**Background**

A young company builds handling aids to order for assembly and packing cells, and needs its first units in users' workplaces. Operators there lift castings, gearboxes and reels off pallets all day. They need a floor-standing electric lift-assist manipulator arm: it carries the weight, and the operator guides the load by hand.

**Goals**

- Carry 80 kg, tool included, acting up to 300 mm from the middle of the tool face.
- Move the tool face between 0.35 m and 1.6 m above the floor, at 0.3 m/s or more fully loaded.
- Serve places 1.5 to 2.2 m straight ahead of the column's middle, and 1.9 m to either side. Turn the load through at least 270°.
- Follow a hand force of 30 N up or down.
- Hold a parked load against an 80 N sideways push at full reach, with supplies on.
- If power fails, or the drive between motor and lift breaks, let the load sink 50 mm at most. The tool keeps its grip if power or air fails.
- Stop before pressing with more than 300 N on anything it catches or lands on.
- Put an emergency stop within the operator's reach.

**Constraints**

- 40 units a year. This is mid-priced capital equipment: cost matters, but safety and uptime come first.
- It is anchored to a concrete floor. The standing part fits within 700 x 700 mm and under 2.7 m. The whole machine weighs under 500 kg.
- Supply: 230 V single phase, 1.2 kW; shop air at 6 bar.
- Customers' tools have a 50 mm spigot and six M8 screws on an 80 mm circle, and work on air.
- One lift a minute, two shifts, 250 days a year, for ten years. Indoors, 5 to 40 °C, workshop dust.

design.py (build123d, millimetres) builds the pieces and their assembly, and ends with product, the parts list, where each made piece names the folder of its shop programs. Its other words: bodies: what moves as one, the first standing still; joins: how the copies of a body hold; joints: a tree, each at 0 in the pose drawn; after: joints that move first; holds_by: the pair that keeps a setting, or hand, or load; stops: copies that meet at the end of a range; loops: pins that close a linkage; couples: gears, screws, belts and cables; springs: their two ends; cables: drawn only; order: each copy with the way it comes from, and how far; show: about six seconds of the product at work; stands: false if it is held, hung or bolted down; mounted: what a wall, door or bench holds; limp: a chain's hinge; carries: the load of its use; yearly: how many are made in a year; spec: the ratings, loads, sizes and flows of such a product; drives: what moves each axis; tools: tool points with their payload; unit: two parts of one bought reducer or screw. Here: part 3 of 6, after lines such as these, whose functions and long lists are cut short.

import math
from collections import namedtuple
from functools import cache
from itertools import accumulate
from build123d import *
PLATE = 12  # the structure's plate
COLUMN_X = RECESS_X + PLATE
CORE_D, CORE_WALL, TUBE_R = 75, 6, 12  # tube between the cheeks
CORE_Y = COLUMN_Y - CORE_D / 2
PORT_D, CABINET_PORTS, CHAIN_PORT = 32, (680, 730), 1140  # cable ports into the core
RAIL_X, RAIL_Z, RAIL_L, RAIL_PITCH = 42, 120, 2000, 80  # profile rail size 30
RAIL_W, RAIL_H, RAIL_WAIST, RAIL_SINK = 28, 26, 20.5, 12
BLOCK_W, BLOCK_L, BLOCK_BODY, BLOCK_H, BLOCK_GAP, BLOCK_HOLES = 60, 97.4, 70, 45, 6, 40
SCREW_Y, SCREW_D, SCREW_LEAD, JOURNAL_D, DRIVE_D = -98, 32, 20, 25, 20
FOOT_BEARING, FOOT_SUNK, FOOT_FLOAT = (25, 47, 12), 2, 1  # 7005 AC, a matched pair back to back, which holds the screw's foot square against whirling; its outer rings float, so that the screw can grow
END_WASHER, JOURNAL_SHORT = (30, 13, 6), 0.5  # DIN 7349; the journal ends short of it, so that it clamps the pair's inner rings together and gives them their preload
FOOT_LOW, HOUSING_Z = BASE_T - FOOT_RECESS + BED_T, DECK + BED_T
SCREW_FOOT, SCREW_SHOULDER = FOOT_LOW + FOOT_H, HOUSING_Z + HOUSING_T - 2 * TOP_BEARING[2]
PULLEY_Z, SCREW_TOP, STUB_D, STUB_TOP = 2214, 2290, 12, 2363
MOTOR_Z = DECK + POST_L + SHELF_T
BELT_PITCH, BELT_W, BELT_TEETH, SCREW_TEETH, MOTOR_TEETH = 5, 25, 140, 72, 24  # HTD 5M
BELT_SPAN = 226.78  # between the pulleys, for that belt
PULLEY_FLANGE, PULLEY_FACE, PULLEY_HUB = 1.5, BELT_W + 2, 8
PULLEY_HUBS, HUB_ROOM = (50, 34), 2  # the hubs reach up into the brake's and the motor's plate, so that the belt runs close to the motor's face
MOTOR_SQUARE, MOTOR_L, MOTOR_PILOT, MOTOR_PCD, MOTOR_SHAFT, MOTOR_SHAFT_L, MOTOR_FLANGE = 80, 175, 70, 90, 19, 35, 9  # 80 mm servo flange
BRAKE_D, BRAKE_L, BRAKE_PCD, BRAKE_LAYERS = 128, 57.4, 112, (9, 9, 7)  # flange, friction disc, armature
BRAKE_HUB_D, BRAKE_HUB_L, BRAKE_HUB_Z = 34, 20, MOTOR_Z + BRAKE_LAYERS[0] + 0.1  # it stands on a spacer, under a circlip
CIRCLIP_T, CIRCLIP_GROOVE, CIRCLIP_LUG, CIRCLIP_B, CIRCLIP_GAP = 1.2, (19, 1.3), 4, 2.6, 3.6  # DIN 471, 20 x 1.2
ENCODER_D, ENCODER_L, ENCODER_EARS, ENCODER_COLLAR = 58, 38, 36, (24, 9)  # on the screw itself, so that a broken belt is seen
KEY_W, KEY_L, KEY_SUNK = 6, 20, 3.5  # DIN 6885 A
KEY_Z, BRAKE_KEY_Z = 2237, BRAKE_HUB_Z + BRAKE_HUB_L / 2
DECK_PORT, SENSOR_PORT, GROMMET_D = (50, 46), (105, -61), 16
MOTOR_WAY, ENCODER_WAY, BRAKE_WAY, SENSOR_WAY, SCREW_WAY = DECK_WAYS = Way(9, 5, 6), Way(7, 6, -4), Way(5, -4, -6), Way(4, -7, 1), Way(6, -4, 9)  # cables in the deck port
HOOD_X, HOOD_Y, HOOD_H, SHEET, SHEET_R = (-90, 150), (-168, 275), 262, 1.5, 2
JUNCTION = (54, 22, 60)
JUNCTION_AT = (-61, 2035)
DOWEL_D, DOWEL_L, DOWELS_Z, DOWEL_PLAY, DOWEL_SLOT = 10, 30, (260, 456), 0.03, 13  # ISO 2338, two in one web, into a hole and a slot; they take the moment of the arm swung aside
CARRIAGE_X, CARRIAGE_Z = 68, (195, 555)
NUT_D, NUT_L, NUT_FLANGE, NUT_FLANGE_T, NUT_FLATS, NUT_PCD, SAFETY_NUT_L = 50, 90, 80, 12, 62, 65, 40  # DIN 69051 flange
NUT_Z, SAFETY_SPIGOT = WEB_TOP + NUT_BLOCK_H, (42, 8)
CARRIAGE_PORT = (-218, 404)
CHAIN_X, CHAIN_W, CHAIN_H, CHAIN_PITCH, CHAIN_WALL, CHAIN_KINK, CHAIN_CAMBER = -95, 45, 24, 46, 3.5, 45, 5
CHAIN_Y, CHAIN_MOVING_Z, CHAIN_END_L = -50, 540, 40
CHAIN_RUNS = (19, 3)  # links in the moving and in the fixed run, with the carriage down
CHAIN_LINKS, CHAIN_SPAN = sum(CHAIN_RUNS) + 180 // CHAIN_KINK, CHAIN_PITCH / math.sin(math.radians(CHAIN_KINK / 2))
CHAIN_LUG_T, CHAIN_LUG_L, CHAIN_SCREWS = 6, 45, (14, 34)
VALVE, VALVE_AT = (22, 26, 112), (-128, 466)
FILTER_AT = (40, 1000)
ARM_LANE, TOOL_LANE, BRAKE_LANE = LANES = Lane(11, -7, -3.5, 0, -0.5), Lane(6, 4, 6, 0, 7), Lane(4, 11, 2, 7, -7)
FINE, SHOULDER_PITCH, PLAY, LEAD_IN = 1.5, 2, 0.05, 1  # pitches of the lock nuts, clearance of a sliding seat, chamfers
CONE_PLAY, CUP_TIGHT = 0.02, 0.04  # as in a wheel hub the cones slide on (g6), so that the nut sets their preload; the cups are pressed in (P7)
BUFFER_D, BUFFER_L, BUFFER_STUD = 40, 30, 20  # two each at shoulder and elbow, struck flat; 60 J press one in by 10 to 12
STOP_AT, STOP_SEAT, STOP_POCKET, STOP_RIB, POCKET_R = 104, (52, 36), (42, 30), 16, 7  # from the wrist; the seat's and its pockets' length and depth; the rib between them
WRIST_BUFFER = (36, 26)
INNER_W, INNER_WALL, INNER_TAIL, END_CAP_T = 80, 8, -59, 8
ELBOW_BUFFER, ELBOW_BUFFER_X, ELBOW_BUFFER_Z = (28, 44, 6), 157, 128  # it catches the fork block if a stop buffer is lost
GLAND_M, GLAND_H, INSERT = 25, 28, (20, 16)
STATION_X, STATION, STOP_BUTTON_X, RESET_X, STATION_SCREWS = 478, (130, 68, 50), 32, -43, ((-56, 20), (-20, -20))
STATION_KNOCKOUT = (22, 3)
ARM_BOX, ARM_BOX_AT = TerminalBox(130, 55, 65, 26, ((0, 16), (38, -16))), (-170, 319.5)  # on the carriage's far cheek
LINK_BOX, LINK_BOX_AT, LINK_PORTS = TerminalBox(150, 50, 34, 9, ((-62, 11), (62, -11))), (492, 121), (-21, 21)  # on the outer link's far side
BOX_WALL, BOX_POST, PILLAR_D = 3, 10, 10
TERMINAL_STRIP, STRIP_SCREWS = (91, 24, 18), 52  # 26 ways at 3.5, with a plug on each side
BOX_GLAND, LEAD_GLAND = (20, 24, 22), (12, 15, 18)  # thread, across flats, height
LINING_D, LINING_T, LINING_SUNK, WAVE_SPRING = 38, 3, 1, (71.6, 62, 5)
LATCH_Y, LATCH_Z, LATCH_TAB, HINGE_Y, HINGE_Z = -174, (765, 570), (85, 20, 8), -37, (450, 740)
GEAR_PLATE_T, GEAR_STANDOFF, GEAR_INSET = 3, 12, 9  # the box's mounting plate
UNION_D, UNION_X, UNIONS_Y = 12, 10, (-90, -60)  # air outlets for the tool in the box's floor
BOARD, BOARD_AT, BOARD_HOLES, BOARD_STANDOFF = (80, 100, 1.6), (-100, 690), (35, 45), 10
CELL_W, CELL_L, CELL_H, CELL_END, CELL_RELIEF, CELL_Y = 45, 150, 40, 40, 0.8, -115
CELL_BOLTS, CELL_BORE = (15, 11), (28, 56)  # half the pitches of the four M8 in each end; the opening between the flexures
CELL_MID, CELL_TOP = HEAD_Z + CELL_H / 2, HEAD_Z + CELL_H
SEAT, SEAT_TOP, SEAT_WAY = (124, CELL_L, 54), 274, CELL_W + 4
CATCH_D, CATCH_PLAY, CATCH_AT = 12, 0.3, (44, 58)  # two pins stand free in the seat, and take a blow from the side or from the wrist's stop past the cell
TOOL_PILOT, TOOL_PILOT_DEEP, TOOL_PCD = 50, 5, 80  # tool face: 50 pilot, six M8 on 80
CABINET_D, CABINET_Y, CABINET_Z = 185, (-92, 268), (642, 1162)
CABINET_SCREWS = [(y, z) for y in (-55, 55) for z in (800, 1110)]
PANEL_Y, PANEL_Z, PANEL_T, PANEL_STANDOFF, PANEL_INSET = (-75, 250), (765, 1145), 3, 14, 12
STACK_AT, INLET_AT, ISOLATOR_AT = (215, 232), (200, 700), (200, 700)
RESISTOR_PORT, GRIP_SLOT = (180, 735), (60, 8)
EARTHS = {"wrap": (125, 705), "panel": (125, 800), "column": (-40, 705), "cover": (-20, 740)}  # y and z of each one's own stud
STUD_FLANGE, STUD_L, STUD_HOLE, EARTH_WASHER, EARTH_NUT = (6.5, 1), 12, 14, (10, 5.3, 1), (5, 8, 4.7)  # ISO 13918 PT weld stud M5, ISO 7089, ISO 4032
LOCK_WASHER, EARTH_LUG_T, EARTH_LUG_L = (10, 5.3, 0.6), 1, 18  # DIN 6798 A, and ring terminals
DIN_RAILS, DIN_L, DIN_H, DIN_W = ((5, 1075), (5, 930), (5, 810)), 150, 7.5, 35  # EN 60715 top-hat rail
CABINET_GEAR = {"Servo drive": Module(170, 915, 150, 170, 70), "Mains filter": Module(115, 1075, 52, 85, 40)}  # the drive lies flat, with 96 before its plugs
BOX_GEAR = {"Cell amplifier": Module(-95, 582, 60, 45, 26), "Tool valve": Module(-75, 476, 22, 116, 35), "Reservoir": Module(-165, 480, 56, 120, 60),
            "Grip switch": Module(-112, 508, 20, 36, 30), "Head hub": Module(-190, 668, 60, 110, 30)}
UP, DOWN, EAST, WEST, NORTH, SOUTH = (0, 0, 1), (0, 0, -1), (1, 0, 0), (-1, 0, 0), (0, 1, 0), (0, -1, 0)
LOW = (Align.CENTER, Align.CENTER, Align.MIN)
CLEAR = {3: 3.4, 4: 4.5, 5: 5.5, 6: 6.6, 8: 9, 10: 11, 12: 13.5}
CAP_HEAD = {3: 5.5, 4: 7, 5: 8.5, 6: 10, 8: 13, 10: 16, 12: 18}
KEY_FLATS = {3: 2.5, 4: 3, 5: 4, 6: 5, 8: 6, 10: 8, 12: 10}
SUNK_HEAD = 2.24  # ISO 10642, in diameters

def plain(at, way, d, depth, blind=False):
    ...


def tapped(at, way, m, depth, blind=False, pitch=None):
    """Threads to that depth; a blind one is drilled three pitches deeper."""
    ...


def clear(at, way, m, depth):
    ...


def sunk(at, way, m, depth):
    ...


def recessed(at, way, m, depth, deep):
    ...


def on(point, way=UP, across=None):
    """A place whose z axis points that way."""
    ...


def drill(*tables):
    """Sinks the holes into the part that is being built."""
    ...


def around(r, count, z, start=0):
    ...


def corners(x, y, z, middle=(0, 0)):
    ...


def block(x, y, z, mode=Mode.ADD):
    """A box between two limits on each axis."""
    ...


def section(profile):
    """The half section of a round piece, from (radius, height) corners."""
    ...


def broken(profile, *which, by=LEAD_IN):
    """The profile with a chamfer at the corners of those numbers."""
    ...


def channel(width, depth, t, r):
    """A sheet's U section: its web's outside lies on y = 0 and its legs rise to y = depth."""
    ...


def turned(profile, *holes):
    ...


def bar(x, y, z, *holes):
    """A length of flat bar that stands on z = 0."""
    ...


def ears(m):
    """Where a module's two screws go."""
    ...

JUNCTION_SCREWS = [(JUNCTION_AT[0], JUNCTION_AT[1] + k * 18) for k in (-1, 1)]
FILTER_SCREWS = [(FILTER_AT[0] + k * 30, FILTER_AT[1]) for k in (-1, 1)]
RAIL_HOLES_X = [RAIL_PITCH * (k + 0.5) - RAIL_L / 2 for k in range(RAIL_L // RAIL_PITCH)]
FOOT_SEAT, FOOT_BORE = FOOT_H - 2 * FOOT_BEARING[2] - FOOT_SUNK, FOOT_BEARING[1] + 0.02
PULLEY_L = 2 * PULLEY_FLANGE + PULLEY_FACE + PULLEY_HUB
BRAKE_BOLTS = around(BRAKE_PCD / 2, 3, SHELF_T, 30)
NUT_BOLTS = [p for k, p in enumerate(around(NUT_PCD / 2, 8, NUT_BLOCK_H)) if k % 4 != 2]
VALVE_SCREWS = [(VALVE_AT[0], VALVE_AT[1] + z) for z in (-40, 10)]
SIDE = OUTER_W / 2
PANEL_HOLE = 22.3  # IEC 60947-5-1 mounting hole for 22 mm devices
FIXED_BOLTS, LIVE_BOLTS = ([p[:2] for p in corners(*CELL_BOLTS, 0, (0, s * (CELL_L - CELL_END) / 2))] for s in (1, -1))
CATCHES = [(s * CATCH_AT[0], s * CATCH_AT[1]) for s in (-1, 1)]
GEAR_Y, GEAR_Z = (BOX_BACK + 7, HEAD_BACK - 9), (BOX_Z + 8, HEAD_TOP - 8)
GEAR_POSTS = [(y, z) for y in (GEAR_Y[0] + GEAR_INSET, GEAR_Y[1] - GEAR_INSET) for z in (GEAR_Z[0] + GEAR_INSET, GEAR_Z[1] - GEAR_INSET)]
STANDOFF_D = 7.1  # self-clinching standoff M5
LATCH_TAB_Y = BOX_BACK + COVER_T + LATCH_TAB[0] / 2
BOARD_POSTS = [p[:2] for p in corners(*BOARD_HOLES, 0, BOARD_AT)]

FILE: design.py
GEAR_PLATE_HOLES = [tapped([(*p, GEAR_PLATE_T) for m in BOX_GEAR.values() for p in ears(m)], DOWN, 4, GEAR_PLATE_T), tapped([(*p, GEAR_PLATE_T) for p in BOARD_POSTS], DOWN, 3, GEAR_PLATE_T)]
GEAR_PLATE_SCREWS = clear([(*p, GEAR_PLATE_T) for p in GEAR_POSTS], DOWN, 5, GEAR_PLATE_T)


def make_gear_plate():
    with BuildPart() as plate:
        with BuildSketch():
            with Locations((sum(GEAR_Y) / 2, sum(GEAR_Z) / 2)):
                RectangleRounded(GEAR_Y[1] - GEAR_Y[0], GEAR_Z[1] - GEAR_Z[0], 3)
            with Locations(*[(LATCH_TAB_Y, z) for z in LATCH_Z]):  # notches pass the latch tabs
                RectangleRounded(LATCH_TAB[0] + 4, LATCH_TAB[1] + 4, 2, mode=Mode.SUBTRACT)
        extrude(amount=GEAR_PLATE_T)
        drill(*GEAR_PLATE_HOLES, GEAR_PLATE_SCREWS)
    return plate.part


BOARD_SCREWS = plain(corners(*BOARD_HOLES, BOARD[2]), DOWN, 3.2, BOARD[2])


def make_head_board():
    return bar(*BOARD, BOARD_SCREWS)


SEAT_Z = SEAT_TOP - SEAT[2]
SEAT_ROOF, TOOL_BOLTS = SEAT_TOP - CELL_TOP, around(TOOL_PCD / 2, 6, SEAT[2], 30)  # the tool's screws go 16 deep at most, so that none touches the cell
SEAT_HOLES = [tapped([p for p in TOOL_BOLTS if abs(p[0]) < SEAT_WAY / 2], DOWN, 8, SEAT_ROOF), tapped([p for p in TOOL_BOLTS if abs(p[0]) > SEAT_WAY / 2], DOWN, 8, SEAT_ROOF, blind=True),
              sunk([(*p, SEAT[2]) for p in LIVE_BOLTS], DOWN, 8, SEAT_ROOF)]
CATCH_HOLES = plain([(*p, 0) for p in CATCHES], UP, CATCH_D + 2 * CATCH_PLAY, 16, blind=True)


def make_tool_seat():
    with BuildPart() as seat:
        Box(*SEAT, align=LOW)
        block((-SEAT_WAY / 2, SEAT_WAY / 2), (-SEAT[1], SEAT[1]), (0, CELL_TOP - SEAT_Z), Mode.SUBTRACT)  # it straddles the load cell
        with Locations((0, 0, SEAT[2] - TOOL_PILOT_DEEP)):
            Cylinder(TOOL_PILOT / 2, TOOL_PILOT_DEEP, align=LOW, mode=Mode.SUBTRACT)
        drill(*SEAT_HOLES, CATCH_HOLES)
    return seat.part


# ======== Cabinet: a wrap with a floor and a roof welded in, and a screwed cover
CABINET_W, CABINET_H, CABINET_MID = CABINET_Y[1] - CABINET_Y[0], CABINET_Z[1] - CABINET_Z[0], sum(CABINET_Y) / 2
WRAP_D, WRAP_H, WRAP_Z = CABINET_D - SHEET, CABINET_H - 2 * SHEET, CABINET_Z[0] + SHEET
PANEL_POSTS = [(y, z) for y in (PANEL_Y[0] + PANEL_INSET, PANEL_Y[1] - PANEL_INSET) for z in (PANEL_Z[0] + PANEL_INSET, PANEL_Z[1] - PANEL_INSET)]
COVER_SCREWS_X, COVER_SCREWS_Y = COLUMN_X + WRAP_D - 12, (CABINET_Y[0] + 40, CABINET_Y[1] - 40)
CLINCH_D = 6.4  # self-clinching nut M5


def on_back(points):
    """Points (y, z) of the product on the wrap's back."""
    return [(CABINET_MID - y, 0, z - WRAP_Z) for y, z in points]


def make_cabinet_wrap():
    with BuildPart() as wrap:
        extrude(channel(CABINET_W, WRAP_D, SHEET, SHEET_R), WRAP_H)
        drill(clear(on_back(CABINET_SCREWS), NORTH, 8, SHEET), plain(on_back([(CORE_Y, z) for z in CABINET_PORTS]), NORTH, PORT_D + 1, SHEET), plain(on_back(PANEL_POSTS), NORTH, STANDOFF_D, SHEET),
              plain(on_back([EARTHS["column"]]), NORTH, STUD_HOLE, SHEET), plain(on_back([INLET_AT]), NORTH, PANEL_HOLE, SHEET), plain(on_back([RESISTOR_PORT]), NORTH, GROMMET_D, SHEET),
              plain([(-CABINET_W / 2, ISOLATOR_AT[0] - COLUMN_X, ISOLATOR_AT[1] - WRAP_Z)], EAST, PANEL_HOLE, SHEET))
        with BuildSketch(Plane.YZ.offset(-CABINET_W / 2)):  # vents in the far wall
            with Locations((WRAP_D / 2, WRAP_H - 70)), GridLocations(1, 14, 1, 6):
                SlotOverall(100, 5)
        extrude(amount=SHEET, mode=Mode.SUBTRACT)
    return wrap.part


def cabinet_end(openings):
    with BuildPart() as end:
        with BuildSketch() as outline:
            with Locations((COLUMN_X + WRAP_D / 2, CABINET_MID)):
                Rectangle(WRAP_D, CABINET_W)
            fillet(outline.vertices().group_by(Axis.X)[0], SHEET + SHEET_R)
            with Locations(*[(COVER_SCREWS_X, y) for y in COVER_SCREWS_Y]):
                Circle(CLEAR[5] / 2, mode=Mode.SUBTRACT)
            add(openings, mode=Mode.SUBTRACT)
        extrude(amount=SHEET)
    return end.part


def make_cabinet_roof():
    with BuildSketch() as hole:
        with Locations(STACK_AT):
            Circle(PANEL_HOLE / 2)
    return cabinet_end(hole.sketch)


def make_cabinet_floor():
    with BuildSketch() as vents:  # and a notch that bares the cover's grip
        with Locations((COLUMN_X + WRAP_D / 2, CABINET_MID)), GridLocations(14, 1, 7, 1):
            SlotOverall(160, 5, rotation=90)
        with Locations((COLUMN_X + WRAP_D, CABINET_MID)):
            RectangleRounded(2 * (WRAP_D + COLUMN_X - COVER_SCREWS_X) + GRIP_SLOT[1] + 4, GRIP_SLOT[0] + 10, 4)
    return cabinet_end(vents.sketch)


COVER_LIP, COVER_W, COVER_NOTCH = 26, CABINET_W - 2 * SHEET - 1, 2 * SHEET + SHEET_R
COVER_NUTS = [plain([(s * WRAP_H / 2, COLUMN_X + CABINET_D - COVER_SCREWS_X, y - CABINET_MID) for y in COVER_SCREWS_Y], (-s, 0, 0), CLINCH_D, SHEET) for s in (-1, 1)]


def make_cabinet_cover():
    with BuildPart() as cover:
        extrude(channel(WRAP_H, COVER_LIP, SHEET, SHEET_R), COVER_W / 2, both=True)
        block((COVER_NOTCH - WRAP_H / 2, WRAP_H / 2 - COVER_NOTCH), (0, SHEET), (-CABINET_W / 2, CABINET_W / 2))  # the face is wider than the lips, and closes on the wrap's edges
        with BuildSketch(Plane.YZ.offset(-WRAP_H / 2)):
            with Locations((COLUMN_X + CABINET_D - COVER_SCREWS_X, 0)):
                SlotOverall(*GRIP_SLOT, rotation=90)
        extrude(amount=SHEET, mode=Mode.SUBTRACT)
        drill(*COVER_NUTS)
    return cover.part


DIN_SCREWS = [(y + s * (DIN_L / 2 - 6), z) for y, z in DIN_RAILS for s in (-1, 1)]
PANEL_HOLES = [tapped([(*p, PANEL_T) for p in DIN_SCREWS + [p for m in CABINET_GEAR.values() for p in ears(m)]], DOWN, 4, PANEL_T)]
PANEL_SCREWS = clear([(*p, PANEL_T) for p in PANEL_POSTS], DOWN, 5, PANEL_T)


def make_cabinet_panel():
    with BuildPart() as panel:
        with BuildSketch():
            with Locations((sum(PANEL_Y) / 2, sum(PANEL_Z) / 2)):
                RectangleRounded(PANEL_Y[1] - PANEL_Y[0], PANEL_Z[1] - PANEL_Z[0], 4)
        extrude(amount=PANEL_T)
        drill(*PANEL_HOLES, PANEL_SCREWS)
    return panel.part


# ======== Bought: screws and small standard parts
@cache
def make_screw(standard, m, length):
    """ISO 4762 cap, ISO 7380 button, ISO 10642 countersunk, or ISO 4026 set screw."""
    r, tip = m / 2, min(0.1 * m + 0.1, 0.6)
    head = {4762: [(r, 0), (CAP_HEAD[m] / 2, 0), (CAP_HEAD[m] / 2, 0.9 * m), (CAP_HEAD[m] / 2 - 0.1 * m, m), (0, m)],
            7380: [(r, 0), (BUTTON_HEAD[m] / 2, 0), (BUTTON_HEAD[m] / 2, 0.08 * m), (BUTTON_HEAD[m] * 0.4, 0.35 * m), (0.4 * m, 0.55 * m), (0, 0.55 * m)],
            10642: [(r, r - SUNK_HEAD * r), (SUNK_HEAD * r, 0), (0, 0)],
            4026: [(r, 0), (0, 0)]}[standard]
    flats = KEY_FLATS[m] if standard == 4762 else m / 2 if standard == 4026 else SMALL_FLATS[m]
    with BuildPart() as screw:
        revolve(section([(0, -length), (r - tip, -length), (r, tip - length), *head]), Axis.Z)
        with BuildSketch(Plane.XY.offset(head[-1][1])):
            RegularPolygon(flats / 2, 6, major_radius=False)
        extrude(amount=-0.55 * m if standard == 4762 else -0.4 * m, mode=Mode.SUBTRACT)
    return screw.part


BUTTON_HEAD, SMALL_FLATS = {3: 5.7, 4: 7.6, 5: 9.5, 6: 10.5, 8: 14, 10: 17.5, 12: 21}, {3: 2, 4: 2.5, 5: 3, 6: 4, 8: 5}
WASHER, LARGE_WASHER, SHIFT_WASHER = (16, 8.4, 1.6), (24, 8.4, 2), (17, 6.4, 3)  # ISO 7089, ISO 7093, and the hardened DIN 6340, which bridges a wide hole
GRIP = 0.3  # what a rubber bush stands over its hole, on each side


def make_ring(od, bore, length, low=0):
    return turned([(bore / 2, low), (od / 2, low), (od / 2, low + length), (bore / 2, low + length)])


def make_o_ring(bore, cord):
    with BuildPart() as ring:
        Torus((bore + cord) / 2, cord / 2)
    return ring.part


def make_lock_nut(bore, od, width):
    with BuildPart() as nut:
        revolve(section(broken([(bore / 2, 0), (od / 2, 0), (od / 2, width), (bore / 2, width)], 1, 2)), Axis.Z)
        with Locations((0, 0, width / 2)), PolarLocations(od / 2, 4):
            Box(5, 5, width, mode=Mode.SUBTRACT)
    return nut.part


def make_hex_nut(bore, flats, width):
    with BuildPart() as nut:
        with BuildSketch():
            RegularPolygon(flats / 2, 6, major_radius=False)
            Circle(bore / 2, mode=Mode.SUBTRACT)
        extrude(amount=width)
    return nut.part


def make_clinch_nut():
    return turned([(2.5, -0.9), (CLINCH_D / 2, -0.9), (CLINCH_D / 2, 0), (4.35, 0), (4.35, 2), (2.5, 2)])


def make_board_standoff():
    with BuildPart() as standoff:
        add(fitting(3, GEAR_PLATE_T + 2, 5.5, BOARD_STANDOFF, [(0, BOARD_STANDOFF)]))
        drill(plain([(0, 0, BOARD_STANDOFF)], DOWN, 3, 6))
    return standoff.part


def make_key():
    with BuildPart() as key:
        with BuildSketch(Plane.YZ):
            SlotOverall(KEY_L, KEY_W, rotation=90)
        extrude(amount=KEY_W)
    return key.part


def keyway(shaft_d, z):
    with Locations((shaft_d / 2 - KEY_SUNK, 0, z)):
        add(make_key(), mode=Mode.SUBTRACT)


def fitting(m, thread_l, flats, hex_h, body):
    """A hexagon on a thread, with a round body above it."""
    with BuildPart() as part:
        with BuildSketch():
            RegularPolygon(flats / 2, 6, major_radius=False)
        extrude(amount=hex_h)
        revolve(section([(0, -thread_l), (m / 2, -thread_l), (m / 2, hex_h), *body]), Axis.Z)
    return part.part


def make_grease_nipple():
    return fitting(6, 5.5, 7, 3, [(2.2, 4), (2.2, 6), (3.25, 7.5), (3.25, 9), (2, 10.5), (0, 10.5)])


def make_gland():
    with BuildPart() as gland:
        add(fitting(GLAND_M, 7, 27, 4, [(13.4, 7), (13.4, GLAND_H - 4), (11, GLAND_H), (0, GLAND_H)]))
        drill(plain([(0, 0, GLAND_H)], DOWN, INSERT[0], GLAND_H + 7))
    return gland.part


def make_gland_insert():
    d, length = INSERT
    return turned([(0, -length / 2), (d / 2, -length / 2), (d / 2, length / 2), (0, length / 2)], *[plain([(-lane.over, lane.side, length / 2)], DOWN, lane.d + 0.1, length) for lane in LANES])


def make_link_lamp():
    return fitting(16, 14, 22, 3, [(12, 3), (12, 20), (10, 25), (5, 28), (0, 28)])


UNION_L, UNION_OUT = 22, 10


def make_air_union():
    with BuildPart() as union:
        add(fitting(UNION_D, UNION_L, 14, 5, [(5, 5), (5, UNION_OUT), (0, UNION_OUT)]))
        drill(plain([(0, 0, UNION_OUT)], DOWN, 4, UNION_OUT + UNION_L))
    return union.part


FITTING_L, FITTING_ARM = 18, 4.5


def make_air_fitting():
    with BuildPart() as part:
        add(fitting(5, 4, 10, 4, [(0, 4)]))
        with BuildSketch(Plane.XY.offset(4)):
            SlotCenterToCenter(2 * FITTING_ARM, 10)
        extrude(amount=FITTING_L - 4)
        drill(plain([(s * FITTING_ARM, 0, FITTING_L) for s in (-1, 1)], DOWN, 4, FITTING_L - 6), plain([(0, 0, -4)], UP, 2.5, 12), plain([(-FITTING_ARM, 0, 8)], EAST, 3, 2 * FITTING_ARM))
    return part.part


TEE_OUT, TEE_ARM = 13, 18


def make_air_tee():
    with BuildPart() as part:
        add(fitting(5, 4, 10, 4, [(4, 4), (4, TEE_OUT), (0, TEE_OUT)]))
        with Locations(on((0, 0, TEE_OUT), EAST)):
            Cylinder(5, 2 * TEE_ARM)
        drill(plain([(0, 0, -4)], UP, 2.5, TEE_OUT + 4), plain([(-TEE_ARM, 0, TEE_OUT)], EAST, 4, 2 * TEE_ARM))
    return part.part


def make_dowel(d):
    return turned(broken([(0, 0), (d / 2, 0), (d / 2, DOWEL_L), (0, DOWEL_L)], 1, 2))


def make_circlip():
    inner, across = CIRCLIP_GROOVE[0] / 2, (CIRCLIP_GAP + CIRCLIP_LUG) / 2
    with BuildPart() as ring:
        with BuildSketch():
            with Locations((0, 0.2 * CIRCLIP_B)):
                Circle(inner + 0.8 * CIRCLIP_B)
            with Locations((-across, -0.6 * inner), (across, -0.6 * inner)):
                Rectangle(CIRCLIP_LUG, inner + CIRCLIP_LUG, align=(Align.CENTER, Align.MAX))
            Circle(inner + CIRCLIP_LUG, mode=Mode.INTERSECT)
            Circle(inner, mode=Mode.SUBTRACT)
            Rectangle(CIRCLIP_GAP, 2 * inner, align=(Align.CENTER, Align.MAX), mode=Mode.SUBTRACT)
            with Locations(*[(s * across, -math.sqrt((inner + CIRCLIP_LUG / 2) ** 2 - across**2)) for s in (-1, 1)]):
                Circle(1, mode=Mode.SUBTRACT)
        extrude(amount=CIRCLIP_T)
    return ring.part


def make_stop_buffer():
    return turned(broken([(0, -BUFFER_STUD), (4, -BUFFER_STUD), (4, 0), (BUFFER_D / 2, 0), (BUFFER_D / 2, BUFFER_L), (0, BUFFER_L)], 4, by=2))


def make_elbow_buffer():
    with BuildPart() as pad:
        with BuildSketch():
            RectangleRounded(*ELBOW_BUFFER[:2], 3)
        extrude(amount=ELBOW_BUFFER[2])
    return pad.part


def make_wrist_buffer():
    with BuildPart() as buffer:
        block((-WRIST_BUFFER[0] / 2, WRIST_BUFFER[0] / 2), (STOP_RIB / 2, SIDE), (0, WRIST_BUFFER[1]))
        chamfer(buffer.edges().filter_by(Axis.Z).group_by(Axis.Y)[0], 2)
    return buffer.part


def make_lining():
    return turned([(0, 0), (LINING_D / 2, 0), (LINING_D / 2, LINING_T), (0, LINING_T)])


def make_grommet():
    r = GROMMET_D / 2
    return turned([(r - 2.5, -INNER_WALL), (r + GRIP, -INNER_WALL), (r + GRIP, 0), (r + 2.5, 0), (r + 2.5, 2), (r - 2.5, 2)])


def make_deck_grommet():
    r = PORT_D / 2
    return turned([(0, -PLATE), (r + GRIP, -PLATE), (r + GRIP, 0), (r + 3, 0), (r + 3, 3), (0, 3)], *[plain([(w.x, w.y, 3)], DOWN, w.d + 0.2, PLATE + 3) for w in DECK_WAYS])


def make_earth_stud():
    (d, t), r = STUD_FLANGE, EARTH_NUT[0] / 2
    return turned([(0, 0), (d / 2, 0), (d / 2, t), (r, t), (r, STUD_L), (0, STUD_L)])


def make_earth_lug():
    with BuildPart() as lug:
        with BuildSketch():
            Circle(LOCK_WASHER[0] / 2)
            Rectangle(EARTH_LUG_L, 5, align=(Align.MIN, Align.CENTER))
            Circle(LOCK_WASHER[1] / 2, mode=Mode.SUBTRACT)
        extrude(amount=EARTH_LUG_T)
        with Locations(on((EARTH_LUG_L, 0, 2.6), WEST)):  # the crimp barrel
            Cylinder(2.4, EARTH_LUG_L / 2, align=LOW)
    return lug.part


def make_port_bush():
    r, length = PORT_D / 2, SHEET + PLATE + CORE_WALL  # it lines the cabinet's back, the cheek and the core's wall
    return turned([(r - 1.5, -length), (r + GRIP, -length), (r + GRIP, 0), (r + 2, 0), (r + 2, 1.5), (r - 1.5, 1.5)])


def make_hole_plug(d, wall):
    r, back = d / 2, -wall
    return turned([(0, 0), (r - 1.2, 0), (r - 1.2, back - 3), (r - 0.5, back - 3), (r + 0.4, back - 0.5), (r + 0.4, back), (r - 0.15, back), (r - 0.15, 0), (r + 1.5, 0), (r + 1, 1.5), (0, 1.5)])


# ======== Bought: guides, screw and bearings
def rail_bar(length, play):
    w, n, h = RAIL_W / 2 + play, RAIL_WAIST / 2 + play, RAIL_H
    with BuildPart() as rail:
        with BuildSketch(Plane.YZ):
            Polygon((0, -play), (w, -play), (w, h * 0.45), (n, h * 0.58), (n, h * 0.68), (w, h * 0.8), (w, h * 0.95 + play), (w - h * 0.05, h + play), (0, h + play), align=None)
            mirror(about=Plane.YZ)
        extrude(amount=length / 2, both=True)
    return rail.part


RAIL_SCREWS = recessed([(x, 0, RAIL_H) for x in RAIL_HOLES_X], DOWN, 8, RAIL_H, RAIL_SINK)
BLOCK_TAPS = tapped(corners(BLOCK_HOLES / 2, BLOCK_HOLES / 2, BLOCK_H), DOWN, 8, 10)


def make_rail():
    with BuildPart() as rail:
        add(rail_bar(RAIL_L, 0))
        drill(RAIL_SCREWS)
    return rail.part


def make_guide_block():
    with BuildPart() as guide:
        block((-BLOCK_BODY / 2, BLOCK_BODY / 2), (-BLOCK_W / 2, BLOCK_W / 2), (BLOCK_GAP, BLOCK_H))
        block((-BLOCK_L / 2, BLOCK_L / 2), (1 - BLOCK_W / 2, BLOCK_W / 2 - 1), (BLOCK_GAP, BLOCK_H - 2))  # end caps and wipers
        add(rail_bar(BLOCK_L, 0.15), mode=Mode.SUBTRACT)
        drill(BLOCK_TAPS)
    return guide.part


JOURNAL_END = FOOT_LOW + FOOT_SEAT + JOURNAL_SHORT
JOURNAL_TAP = tapped([(0, 0, JOURNAL_END)], UP, 12, 22, blind=True)


def make_ball_screw():
    foot, collar = JOURNAL_END, SCREW_FOOT - FOOT_SUNK
    with BuildPart() as screw:
        revolve(section(broken([(0, foot), (JOURNAL_D / 2, foot), (JOURNAL_D / 2, collar), (SCREW_D / 2, collar), (SCREW_D / 2, SCREW_SHOULDER), (JOURNAL_D / 2, SCREW_SHOULDER),
                                (JOURNAL_D / 2, PULLEY_Z), (DRIVE_D / 2, PULLEY_Z), (DRIVE_D / 2, SCREW_TOP), (STUB_D / 2, SCREW_TOP), (STUB_D / 2, STUB_TOP), (0, STUB_TOP)], 1, 3, 4, 6, 8, 10, by=0.5)), Axis.Z)
        add(make_ring(JOURNAL_D, *CIRCLIP_GROOVE, BRAKE_HUB_Z + BRAKE_HUB_L), mode=Mode.SUBTRACT)
        keyway(DRIVE_D, KEY_Z)
        keyway(DRIVE_D, BRAKE_KEY_Z)
        drill(JOURNAL_TAP)
    return screw.part


NUT_SCREWS = clear([(x, y, NUT_FLANGE_T) for x, y, _ in NUT_BOLTS], DOWN, 8, NUT_FLANGE_T)


def make_ball_nut():
    with BuildPart() as nut:
        Cylinder(NUT_FLANGE / 2, NUT_FLANGE_T, align=LOW)
        Box(NUT_FLANGE, NUT_FLATS, NUT_FLANGE_T, align=LOW, mode=Mode.INTERSECT)
        with Locations((0, 0, NUT_FLANGE_T - NUT_L)):
            Cylinder(NUT_D / 2, NUT_L, align=LOW)
            Cylinder(SCREW_D / 2, NUT_L, align=LOW, mode=Mode.SUBTRACT)
            Cylinder(SAFETY_SPIGOT[0] / 2, SAFETY_SPIGOT[1], align=LOW, mode=Mode.SUBTRACT)
        drill(NUT_SCREWS)
    return nut.part


def make_safety_nut():
    """It runs clear of the screw for as long as the balls carry."""
    # its thread lies in the screw's grooves with play all round, and is drawn as a plain bore
    top, bore, spigot, r = NUT_FLANGE_T - NUT_L, SCREW_D / 2 + 0.5, (SAFETY_SPIGOT[0] + CUP_TIGHT) / 2, NUT_D / 2 - 1
    return turned([(bore, top - SAFETY_NUT_L), (r, top - SAFETY_NUT_L), (r, top), (spigot, top), (spigot, top + SAFETY_SPIGOT[1]), (bore, top + SAFETY_SPIGOT[1])])


def make_ball_bearing(size, outer):
    bore, od, width = size
    split = bore + 0.32 * (od - bore)
    return make_ring(od, split + 0.2, width) if outer else make_ring(split, bore, width)


def raceway(b, z):
    return b.race / 2 + z * math.tan(math.radians(b.angle))


def make_cup(b):
    return turned(broken([(raceway(b, 0), 0), (b.od / 2, 0), (b.od / 2, b.cw), (raceway(b, b.cw), b.cw)], 1, by=b.corner))


def make_cone(b):
    """The inner ring with its rollers; its back lies at z = t."""
    # rollers and cage are drawn as the ring that they sweep
    low, high = b.t - 0.87 * b.b, b.t - 0.19 * b.b
    small, large = (raceway(b, z) - 2 * CONE_PLAY for z in (low, high))
    ribs = small - 0.8 * b.roller, large - 0.65 * b.roller
    return turned(broken([(b.bore / 2, b.t - b.b), (ribs[0], b.t - b.b), (ribs[0], low), (small, low), (large, high), (ribs[1], high), (ribs[1], b.t), (b.bore / 2, b.t)], 7, by=b.corner))


def make_lip_seal(d, od, w):
    """Its air side lies on z = 0."""
    r, rim = d / 2, od / 2
    return turned([(r + 1.8, 0), (rim, 0), (rim, w), (rim - 2, w), (rim - 2, 2), (r + 3, 2), (r + 3, 0.95 * w), (r + 1.8, 0.95 * w), (r, 0.72 * w), (r + 1.6, 0.28 * w)])


# ======== Bought: motor, belt and brake
PITCH_R = [n * BELT_PITCH / (2 * math.pi) for n in (SCREW_TEETH, MOTOR_TEETH)]
BELT_LEAN = math.asin((PITCH_R[0] - PITCH_R[1]) / BELT_SPAN)
BELT_RUN, BELT_BACK, BELT_LAND = BELT_SPAN * math.cos(BELT_LEAN), 1.17, 0.57
BELT_TOOTH = [(-1.8, 0), (-1.4, 0.97), (-1.05, 1.6), (-0.55, 1.9), (0.55, 1.9), (1.05, 1.6), (1.4, 0.97), (1.8, 0)]
TEETH_PHASE = [90 + math.degrees(BELT_PITCH / 2 / PITCH_R[0] - BELT_LEAN), 90 - math.degrees(BELT_LEAN + (BELT_PITCH / 2 - BELT_RUN) / PITCH_R[1])]
SET_SCREW_Z = PULLEY_L - PULLEY_HUB / 2


def on_belt(s, h):
    """The point s along the belt, clockwise from the screw's pulley, and h outside its pitch line."""
    (r1, r2), a = PITCH_R, BELT_LEAN
    wrap = r2 * (math.pi - 2 * a)
    if s < BELT_RUN:
        return (r1 + h) * math.sin(a) + s * math.cos(a), (r1 + h) * math.cos(a) - s * math.sin(a)
    if s < BELT_RUN + wrap:
        t = math.pi / 2 - a - (s - BELT_RUN) / r2
        return BELT_SPAN + (r2 + h) * math.cos(t), (r2 + h) * math.sin(t)
    s -= BELT_RUN + wrap
    if s < BELT_RUN:
        return BELT_SPAN + (r2 + h) * math.sin(a) - s * math.cos(a), -(r2 + h) * math.cos(a) - s * math.sin(a)
    t = a - math.pi / 2 - (s - BELT_RUN) / r1
    return (r1 + h) * math.cos(t), (r1 + h) * math.sin(t)


def make_belt():
    a, b = on_belt(0, BELT_BACK), on_belt(BELT_RUN, BELT_BACK)
    with BuildPart() as belt:
        with BuildSketch():
            with BuildLine():
                Line(a, b)
                ThreePointArc(b, (BELT_SPAN + PITCH_R[1] + BELT_BACK, 0), (b[0], -b[1]))
                Line((b[0], -b[1]), (a[0], -a[1]))
                ThreePointArc((a[0], -a[1]), (-PITCH_R[0] - BELT_BACK, 0), a)
            make_face()
            Polygon(*[on_belt((k + 0.5) * BELT_PITCH + u, -BELT_LAND - deep) for k in range(BELT_TEETH) for u, deep in BELT_TOOTH][::-1], align=None, mode=Mode.SUBTRACT)
        extrude(amount=BELT_W / 2, both=True)
    return belt.part


def make_pulley(which, teeth, bore, set_m):
    """Hub upward, with the keyway toward +x and the set screw toward +y."""
    r = PITCH_R[which] - BELT_LAND
    groove = [(r + 0.3, -1.85), (r + 0.3, 1.85), (r - 1, 1.55), (r - 1.8, 1.15), (r - 2.16, 0.55), (r - 2.16, -0.55), (r - 1.8, -1.15), (r - 1, -1.55)]
    with BuildPart() as pulley:
        with BuildSketch(Plane.XY.offset(PULLEY_FLANGE)):
            Circle(r)
            with PolarLocations(0, teeth, TEETH_PHASE[which]):
                Polygon(*groove, align=None, mode=Mode.SUBTRACT)
        extrude(amount=PULLEY_FACE)
        with Locations((0, 0, 0), (0, 0, PULLEY_FLANGE + PULLEY_FACE)):
            Cylinder(r + 2.4, PULLEY_FLANGE, align=LOW)
        with Locations((0, 0, PULLEY_L - PULLEY_HUB)):
            Cylinder(PULLEY_HUBS[which] / 2, PULLEY_HUB, align=LOW)
        Cylinder(bore / 2, PULLEY_L, align=LOW, mode=Mode.SUBTRACT)
        block((0, bore / 2 + 2.8), (-KEY_W / 2, KEY_W / 2), (0, PULLEY_L), Mode.SUBTRACT)
        drill(plain([(0, 0, SET_SCREW_Z)], NORTH, set_m, PULLEY_HUBS[which]))
    return pulley.part


MOTOR_BOLTS = clear(around(MOTOR_PCD / 2, 4, MOTOR_FLANGE, 45), DOWN, 6, MOTOR_FLANGE)
MOTOR_PLUGS_Z, MOTOR_PLUG_L = (100, 150), 22


def make_motor():
    with BuildPart() as motor:
        with BuildSketch():
            RectangleRounded(MOTOR_SQUARE, MOTOR_SQUARE, 4)
        extrude(amount=MOTOR_L)
        with Locations(*corners(MOTOR_SQUARE / 2 - 7, MOTOR_SQUARE / 2 - 7, MOTOR_FLANGE)):  # the corners are relieved for the screws
            Box(16, 16, MOTOR_L, align=LOW, mode=Mode.SUBTRACT)
        with Locations((0, 0, -3)):
            Cylinder(MOTOR_PILOT / 2, 3, align=LOW)
        with Locations(*[on((MOTOR_SQUARE / 2, 0, z), EAST) for z in MOTOR_PLUGS_Z]):  # power and brake plug, encoder plug
            Cylinder(12, MOTOR_PLUG_L, align=LOW)
        revolve(section([(0, -3), (MOTOR_SHAFT / 2 + 0.05, -3), (MOTOR_SHAFT / 2 + 0.05, 20), (22.5, 20), (22.5, 110), (7.55, 110), (7.55, 160), (0, 160)]), Axis.Z, mode=Mode.SUBTRACT)
        drill(MOTOR_BOLTS)
    return motor.part


def make_motor_rotor():
    with BuildPart() as rotor:
        revolve(section([(0, -MOTOR_SHAFT_L), (MOTOR_SHAFT / 2, -MOTOR_SHAFT_L), (MOTOR_SHAFT / 2, 20.05), (22, 20.05), (22, 109.95), (7.5, 109.95), (7.5, 159), (0, 159)]), Axis.Z)
        keyway(MOTOR_SHAFT, KEY_Z - MOTOR_Z)
    return rotor.part


BRAKE_SCREWS = plain([(x, y, BRAKE_L) for x, y, _ in BRAKE_BOLTS], DOWN, 6.4, BRAKE_L)
BRAKE_SLEEVE_D, ENCODER_EAR_T = 10, 1
BRAKE_TAPS = tapped(around(ENCODER_EARS, 2, BRAKE_L), DOWN, 4, 8, blind=True)
ENCODER_HOLES = clear(around(ENCODER_EARS, 2, ENCODER_EAR_T), DOWN, 4, ENCODER_EAR_T)
ENCODER_SET_Z = ENCODER_L + 0.5 + ENCODER_COLLAR[1] / 2


def make_brake_body():
    with BuildPart() as body:
        add(make_ring(BRAKE_D, BRAKE_HUB_D + 1, BRAKE_LAYERS[0]))
        add(make_ring(BRAKE_D, BRAKE_HUB_D + 1, BRAKE_L - sum(BRAKE_LAYERS) - 0.2, sum(BRAKE_LAYERS) + 0.2))
        with Locations(*[(x, y, 0) for x, y, _ in BRAKE_BOLTS]):
            Cylinder(BRAKE_SLEEVE_D / 2, BRAKE_L, align=LOW)
        drill(BRAKE_SCREWS, BRAKE_TAPS)
    return body.part


def make_brake_armature():
    with BuildPart() as armature:
        add(make_ring(BRAKE_D - 1, BRAKE_HUB_D + 1, BRAKE_LAYERS[2], sum(BRAKE_LAYERS[:2])))
        drill(plain(BRAKE_SCREWS.at, DOWN, BRAKE_SLEEVE_D + 0.4, BRAKE_L))
    return armature.part

def make_brake_rotor():
    with BuildPart() as rotor:
        add(make_ring(BRAKE_PCD - BRAKE_SLEEVE_D - 2, DRIVE_D, BRAKE_LAYERS[1] - 0.2, BRAKE_LAYERS[0] + 0.1))
        add(make_ring(BRAKE_HUB_D, DRIVE_D, BRAKE_HUB_L, BRAKE_HUB_Z - MOTOR_Z))
        block((0, DRIVE_D / 2 + 2.8), (-KEY_W / 2, KEY_W / 2), (0, BRAKE_L), Mode.SUBTRACT)
    return rotor.part


def make_encoder():
    with BuildPart() as case:
        with BuildSketch():
            SlotCenterToCenter(2 * ENCODER_EARS, 12)
        extrude(amount=ENCODER_EAR_T)
        add(make_ring(ENCODER_D, STUB_D, ENCODER_L - ENCODER_EAR_T, ENCODER_EAR_T))
        drill(ENCODER_HOLES, plain([(0, 0, 0)], UP, STUB_D + 5.1, ENCODER_L))
    return case.part


def make_encoder_shaft():
    r, collar, top = (STUB_D + CONE_PLAY) / 2, ENCODER_COLLAR[0] / 2, ENCODER_L + 0.5
    return turned([(r, 2), (STUB_D / 2 + 2.5, 2), (STUB_D / 2 + 2.5, top), (collar, top), (collar, top + ENCODER_COLLAR[1]), (r, top + ENCODER_COLLAR[1])], plain([(0, 0, ENCODER_SET_Z)], EAST, 4, collar))


# ======== Bought: cable chain, air and sensors
def chain_kinks(risen=0):
    """How far the chain turns at each pin, from its moving end, once the carriage has risen by that many pitches."""
    first = math.degrees(math.asin((CHAIN_SPAN / CHAIN_PITCH - 1 - math.sqrt(2)) / 2))
    half = [first, CHAIN_KINK - first, CHAIN_KINK] if risen % 2 else [CHAIN_KINK / 2, CHAIN_KINK]
    bend = half + [CHAIN_KINK] * (1 - risen % 2) + half[::-1]
    return ([0] * (CHAIN_RUNS[0] - (risen + 1) // 2) + bend + [0] * CHAIN_LINKS)[:CHAIN_LINKS]


CHAIN_REACH = CHAIN_H / 2 + 1  # from a pin to the link's frame


def chain_part(frame, eyes=(), pins=()):
    """A frame that the cables pass, with eyes in its outer cheeks and pins on its inner ones."""
    with BuildPart() as part:
        block(frame, (-CHAIN_H / 2, CHAIN_H / 2), (-CHAIN_W / 2, CHAIN_W / 2))
        block(frame, (3 - CHAIN_H / 2, CHAIN_H / 2 - 3), (2 * CHAIN_WALL - CHAIN_W / 2, CHAIN_W / 2 - 2 * CHAIN_WALL), Mode.SUBTRACT)
        for x, inner in [(x, False) for x in eyes] + [(x, True) for x in pins]:
            z, neck = CHAIN_W / 2 - (1.5 * CHAIN_WALL + 0.05 if inner else CHAIN_WALL / 2), -CHAIN_REACH if inner else CHAIN_REACH
            with BuildSketch(Plane.XY.offset(z), Plane.XY.offset(-z)):
                with Locations((x, 0)):
                    Circle(CHAIN_H / 2)
                with Locations((x + neck / 2, 0)):
                    Rectangle(CHAIN_REACH, CHAIN_H)
            extrude(amount=CHAIN_WALL / 2 - 0.05 * inner, both=True)
            with Locations(*[(x, 0, s * (CHAIN_W - CHAIN_WALL - 0.1) / 2) for s in (-1, 1)]):
                Cylinder(4 if inner else 4.05, CHAIN_WALL + 0.1, mode=Mode.ADD if inner else Mode.SUBTRACT)
    return part.part


def make_chain_link():
    return chain_part((CHAIN_REACH, CHAIN_PITCH - CHAIN_REACH), [0], [CHAIN_PITCH])


def chain_screws(side):
    return clear([(side * (CHAIN_END_L + s), 0, CHAIN_W / 2 - CHAIN_LUG_T) for s in CHAIN_SCREWS], UP, 4, CHAIN_LUG_T)


def make_chain_end(side):
    """The end bracket lies to that side of its pin."""
    with BuildPart() as end:
        add(chain_part((side * CHAIN_REACH, side * CHAIN_END_L), [0] * (side > 0), [0] * (side < 0)))
        block((side * CHAIN_END_L, side * (CHAIN_END_L + CHAIN_LUG_L)), (-CHAIN_H / 2, CHAIN_H / 2), (CHAIN_W / 2 - CHAIN_LUG_T, CHAIN_W / 2))
        drill(chain_screws(side))
    return end.part


COIL_L = 34
VALVE_HOLES = clear([(0, z - VALVE_AT[1], 0) for _, z in VALVE_SCREWS], UP, 4, VALVE[1])


def make_brake_valve():
    with BuildPart() as valve:
        block((-VALVE[0] / 2, VALVE[0] / 2), (-VALVE[2] / 2, VALVE[2] / 2 - COIL_L), (0, VALVE[1]))
        drill(VALVE_HOLES)
    return valve.part


def make_valve_coil():
    with BuildPart() as coil:
        block((-VALVE[0] / 2, VALVE[0] / 2), (VALVE[2] / 2 - COIL_L, VALVE[2] / 2), (0, VALVE[1] - 1))
        chamfer(coil.edges().filter_by(Axis.Y), 2)
    return coil.part


FILTER_OUT, FILTER_SPAN = 28, (-85, 60)
FILTER_HOLES = clear([(y - FILTER_AT[0], 0, 0) for y, _ in FILTER_SCREWS], DOWN, 5, 3)


def make_air_filter():
    with BuildPart() as unit:
        block((-38, 38), (-14, 14), (-3, 0))
        block((-20, 20), (-20, 20), (0, FILTER_OUT + 20))
        with Locations(on((0, FILTER_SPAN[0], FILTER_OUT), NORTH)):  # bowl below, knob above
            Cylinder(18, FILTER_SPAN[1] - FILTER_SPAN[0], align=LOW)
        drill(FILTER_HOLES)
    return unit.part


def make_sensor(d, length):
    return turned(broken([(0, 0), (d / 2, 0), (d / 2, length), (0, length)], 1, 2, by=0.5))


JUNCTION_HOLES = recessed([(0, z - JUNCTION_AT[1], JUNCTION[0]) for _, z in JUNCTION_SCREWS], DOWN, 5, JUNCTION[0], JUNCTION[0] - 12)


def make_junction_box():
    with BuildPart() as box:
        Box(JUNCTION[1], JUNCTION[2], JUNCTION[0], align=LOW)
        fillet(box.edges().filter_by(Axis.Y), 2)
        drill(JUNCTION_HOLES)
    return box.part


def box_posts(box, z):
    return corners((box.l - BOX_POST) / 2, (box.w - BOX_POST) / 2, z)


def box_taps(box):
    """For the lid, and for the terminal strip."""
    return [tapped(box_posts(box, box.d - BOX_WALL), DOWN, 4, 10, blind=True), tapped([(s * STRIP_SCREWS, 0, BOX_WALL + box.pillar) for s in (-1, 1)], DOWN, 4, 7, blind=True)]


def box_screws(box):
    return clear([(*p, BOX_WALL) for p in box.screws], DOWN, 4, BOX_WALL)


def lid_screws(box):
    return clear(box_posts(box, box.d), DOWN, 4, BOX_WALL)


GLAND_OFF, GLAND_OUT = ARM_BOX_AT[0] - CARRIAGE_PORT[0] + ARM_LANE.side, CHAIN_W / 2 + ARM_LANE.chain - CHAIN_X - CARRIAGE_X  # under the carriage's port, and in the plane of the chain's cable
VALVE_GLAND = (10, 32)
ARM_BOX_TAPS = [tapped([(s * GLAND_OFF, ARM_BOX.w / 2, GLAND_OUT) for s in (-1, 1)], SOUTH, BOX_GLAND[0], BOX_WALL, pitch=FINE),
                tapped([(VALVE_GLAND[0], ARM_BOX.w / 2, VALVE_GLAND[1])], SOUTH, LEAD_GLAND[0], BOX_WALL, pitch=FINE)]
LINK_BOX_PORTS = plain([(x, 0, BOX_WALL) for x in LINK_PORTS], DOWN, PORT_D, BOX_WALL)


def make_terminal_box(box, *holes):
    with BuildPart() as case:
        with BuildSketch():
            RectangleRounded(box.l, box.w, BOX_WALL)
        extrude(amount=box.d - BOX_WALL)
        with BuildSketch(Plane.XY.offset(BOX_WALL)):
            Rectangle(box.l - 2 * BOX_WALL, box.w - 2 * BOX_POST)
            Rectangle(box.l - 2 * BOX_POST, box.w - 2 * BOX_WALL)
        extrude(amount=box.d, mode=Mode.SUBTRACT)
        with Locations(*[(s * STRIP_SCREWS, 0, BOX_WALL) for s in (-1, 1)]):
            Cylinder(PILLAR_D / 2, box.pillar, align=LOW)
        drill(*box_taps(box), box_screws(box), *holes)
    return case.part


def make_terminal_lid(box):
    with BuildPart() as lid:
        with BuildSketch(Plane.XY.offset(box.d)):
            RectangleRounded(box.l, box.w, BOX_WALL)
        extrude(amount=-BOX_WALL)
        drill(lid_screws(box))
    return lid.part


STRIP_HOLES = clear([(s * STRIP_SCREWS, 0, BOX_WALL) for s in (-1, 1)], DOWN, 4, BOX_WALL)


def make_terminal_strip():
    """A header between two keyed plugs."""
    with BuildPart() as strip:
        Box(2 * STRIP_SCREWS + PILLAR_D, PILLAR_D, BOX_WALL, align=LOW)
        Box(*TERMINAL_STRIP, align=LOW)
        with Locations(*[(0, s * PILLAR_D / 2, BOX_WALL) for s in (-1, 1)]):
            Box(TERMINAL_STRIP[0], 1, TERMINAL_STRIP[2], align=LOW, mode=Mode.SUBTRACT)
        drill(STRIP_HOLES)
    return strip.part


def make_box_gland(size, cable_d):
    m, flats, h = size
    with BuildPart() as gland:
        add(fitting(m, 6, flats, 4, [(flats / 2 - 0.5, 6), (flats / 2 - 0.5, h - 3), (m / 2 - 1, h), (0, h)]))
        drill(plain([(0, 0, h)], DOWN, cable_d + 0.1, h + 6))
    return gland.part


CELL_TAPS = [tapped([(*p, 0) for p in FIXED_BOLTS], UP, 8, 22, blind=True), tapped([(*p, CELL_H) for p in LIVE_BOLTS], DOWN, 8, 22, blind=True)]


def make_load_cell():
    with BuildPart() as cell:
        with BuildSketch(Plane.YZ):
            Rectangle(CELL_L, CELL_H, align=(Align.CENTER, Align.MIN))
            with Locations((-CELL_END, 0), (CELL_END, CELL_H)):
                Rectangle(CELL_L, 2 * CELL_RELIEF, mode=Mode.SUBTRACT)
            with Locations((0, CELL_H / 2)):
                SlotOverall(CELL_BORE[1], CELL_BORE[0], mode=Mode.SUBTRACT)
        extrude(amount=CELL_W / 2, both=True)
        drill(*CELL_TAPS)
    return cell.part


# ======== Bought: controls, lamps and cabinet gear
DEVICE_D, DEVICE_THREAD, DEVICE_L = 22, 16, 30  # all panel devices have the same 22 mm back, and the units in cabinet and box are plain blocks of their sizes


def device(front):
    """A panel device on a 22 mm thread, with that shape in front of the panel."""
    return turned([(0, -DEVICE_L), (DEVICE_D / 2 - 1, -DEVICE_L), (DEVICE_D / 2 - 1, -DEVICE_THREAD), (DEVICE_D / 2, -DEVICE_THREAD), (DEVICE_D / 2, 0), *front])


def make_push_button():
    return device([(14, 0), (14, 14), (12.5, 17), (10, 17), (10, 13), (0, 13)])


def make_button_face():
    return turned([(0, 13), (9.8, 13), (9.8, 18), (8, 19), (0, 19)])


def make_buzzer():
    return device([(13, 0), (13, 2), (11, 4), (0, 4)])


def make_gauge():
    return device([(20, 0), (20, 12), (19, 14), (17, 14), (17, 12), (0, 12)])


def make_inlet():
    return device([(20, 0), (20, 4), (14, 4), (14, 28), (0, 28)])


def make_selector():
    with BuildPart() as selector:
        add(device([(14, 0), (14, 12), (12, 15), (0, 15)]))
        block((-3, 3), (-11, 11), (15, 24))
    return selector.part


def make_isolator():
    with BuildPart() as isolator:
        add(device([(24, 0), (24, 8), (0, 8)]))
        block((-6, 6), (-22, 22), (8, 26))
    return isolator.part


def make_pressure_switch():
    with BuildPart() as switch:
        add(device([(0, 0)]))
        block((-15, 15), (-15, 15), (0, 6))
    return switch.part


BEACON_R, BEACON_OUT, BEACON_LENS = 36, 44, (-35, 34)


def make_beacon_base():
    with BuildPart() as base:
        add(device([(0, 0)]))
        with BuildSketch():
            SlotOverall(92, 32, rotation=90)
        extrude(amount=BEACON_OUT - BEACON_R)
        with Locations(on((0, BEACON_LENS[0] - 6, BEACON_OUT), NORTH)):
            Cylinder(BEACON_R - 8, 6, align=LOW)
        block((-16, 16), (BEACON_LENS[0] - 12, BEACON_LENS[0]), (0, BEACON_OUT))
    return base.part


def make_beacon_lens():
    with BuildPart() as lens:
        with Locations(on((0, BEACON_LENS[0], BEACON_OUT), NORTH)):
            Cylinder(BEACON_R, BEACON_LENS[1] - BEACON_LENS[0] + BEACON_R, align=LOW)
        fillet(lens.edges().group_by(Axis.Y)[-1], BEACON_R - 4)
    return lens.part


STACK_R, STACK_FIRST, STACK_TIER = 29, 92, 50


def make_stack_base():
    return device([(35, 0), (35, 6), (14, 14), (9, 16), (9, 70), (STACK_R - 4, 72), (STACK_R, 76), (STACK_R, STACK_FIRST), (0, STACK_FIRST)])


def make_stack_tier():
    return turned(broken([(0, 0), (STACK_R, 0), (STACK_R, STACK_TIER), (0, STACK_TIER)], 1, 2))


def make_stack_cap():
    return turned([(0, 0), (STACK_R, 0), (STACK_R, 11), (STACK_R - 4, 15), (0, 16)])


STATION_HOLES = recessed([(*p, STATION[2]) for p in STATION_SCREWS], DOWN, 4, STATION[2], STATION[2] - 10)


def make_station():
    with BuildPart() as box:
        Box(*STATION, align=LOW)
        fillet(box.edges().filter_by(Axis.Z), 8)
        chamfer(box.edges().group_by(Axis.Z)[-1], 2)
        drill(STATION_HOLES, plain([(0, 0, 0)], UP, *STATION_KNOCKOUT))
    return box.part


def make_stop_guard():
    return turned([(0, 0), (30, 0), (33, 10), (33, 34), (30, 34), (28, 3), (0, 3)])


def make_stop_button():
    return turned([(0, 3), (11, 3), (11, 22), (20, 24), (20, 31), (14, 35), (0, 37)])


def make_reset_button():
    return turned([(0, 0), (13, 0), (13, 6), (10, 9), (0, 9)])


def make_head_stop():
    return device([(14, 0), (14, 6), (11, 6), (11, 14), (20, 16), (20, 23), (14, 27), (0, 29)])


LATCH_PLATE_T, LATCH_STUD = 4, 12


def make_latch_plate():
    with BuildPart() as plate:
        with BuildSketch():
            with Locations((0, 12)):
                SlotOverall(52, 16, rotation=90)
            Circle(3.1, mode=Mode.SUBTRACT)
        extrude(amount=LATCH_PLATE_T)
    return plate.part


def make_latch_screw():
    with BuildPart() as screw:
        revolve(section([(0, -LATCH_STUD), (3, -LATCH_STUD), (3, LATCH_PLATE_T), (6, LATCH_PLATE_T), (6, 9), (0, 9)]), Axis.Z)
        block((-1.5, 1.5), (-8, 8), (9, 25))
    return screw.part


HINGE_R, HINGE_OUT, HINGE_L, HINGE_PIN = 4, 4.5, 30, (2.5, 18)


def make_hinge(door):
    """The frame's half carries the pin; the door's half lifts off it."""
    z = (0, HINGE_L) if door else (-HINGE_L, 0)
    with BuildPart() as half:
        with Locations((0, 0, z[0])):
            Cylinder(HINGE_R, HINGE_L, align=LOW)
        block((-HINGE_OUT, 2 - HINGE_OUT), (-14, -0.5) if door else (0.5, 20), z)
        Cylinder(HINGE_PIN[0] + 0.05 * door, HINGE_PIN[1] + door, align=LOW, mode=Mode.SUBTRACT if door else Mode.ADD)
    return half.part


EAR_T = 2


def ear_holes(m):
    return clear([(y - m.y, z - m.z, EAR_T) for y, z in ears(m)], DOWN, 4, EAR_T)


def make_module(m, round_body=False):
    """A unit that is screwed to a plate by an ear at each end."""
    with BuildPart() as unit:
        Box(min(m.w, 20), m.h + 24, EAR_T, align=LOW)
        if round_body:
            with Locations(on((0, 0, m.d - m.w / 2), NORTH)):
                Cylinder(m.w / 2, m.h)
            Box(20, m.h, m.d / 2, align=LOW)
        else:
            Box(m.w, m.h, m.d, align=LOW)
            with Locations((0, -m.h / 2, m.d), (0, m.h / 2, m.d)):  # steps for the terminals
                Box(m.w, 16, 12, mode=Mode.SUBTRACT)
        drill(ear_holes(m))
    return unit.part


DIN_HOLES = clear([(s * (DIN_L / 2 - 6), 0, 1) for s in (-1, 1)], DOWN, 4, 1)


def make_din_rail():
    with BuildPart() as rail:
        with BuildSketch(Plane.YZ):
            Polygon((0, 0), (13.5, 0), (13.5, DIN_H - 1), (DIN_W / 2, DIN_H - 1), (DIN_W / 2, DIN_H), (12.5, DIN_H), (12.5, 1), (0, 1), align=None)
            mirror(about=Plane.YZ)
        extrude(amount=DIN_L / 2, both=True)
        drill(DIN_HOLES)
    return rail.part
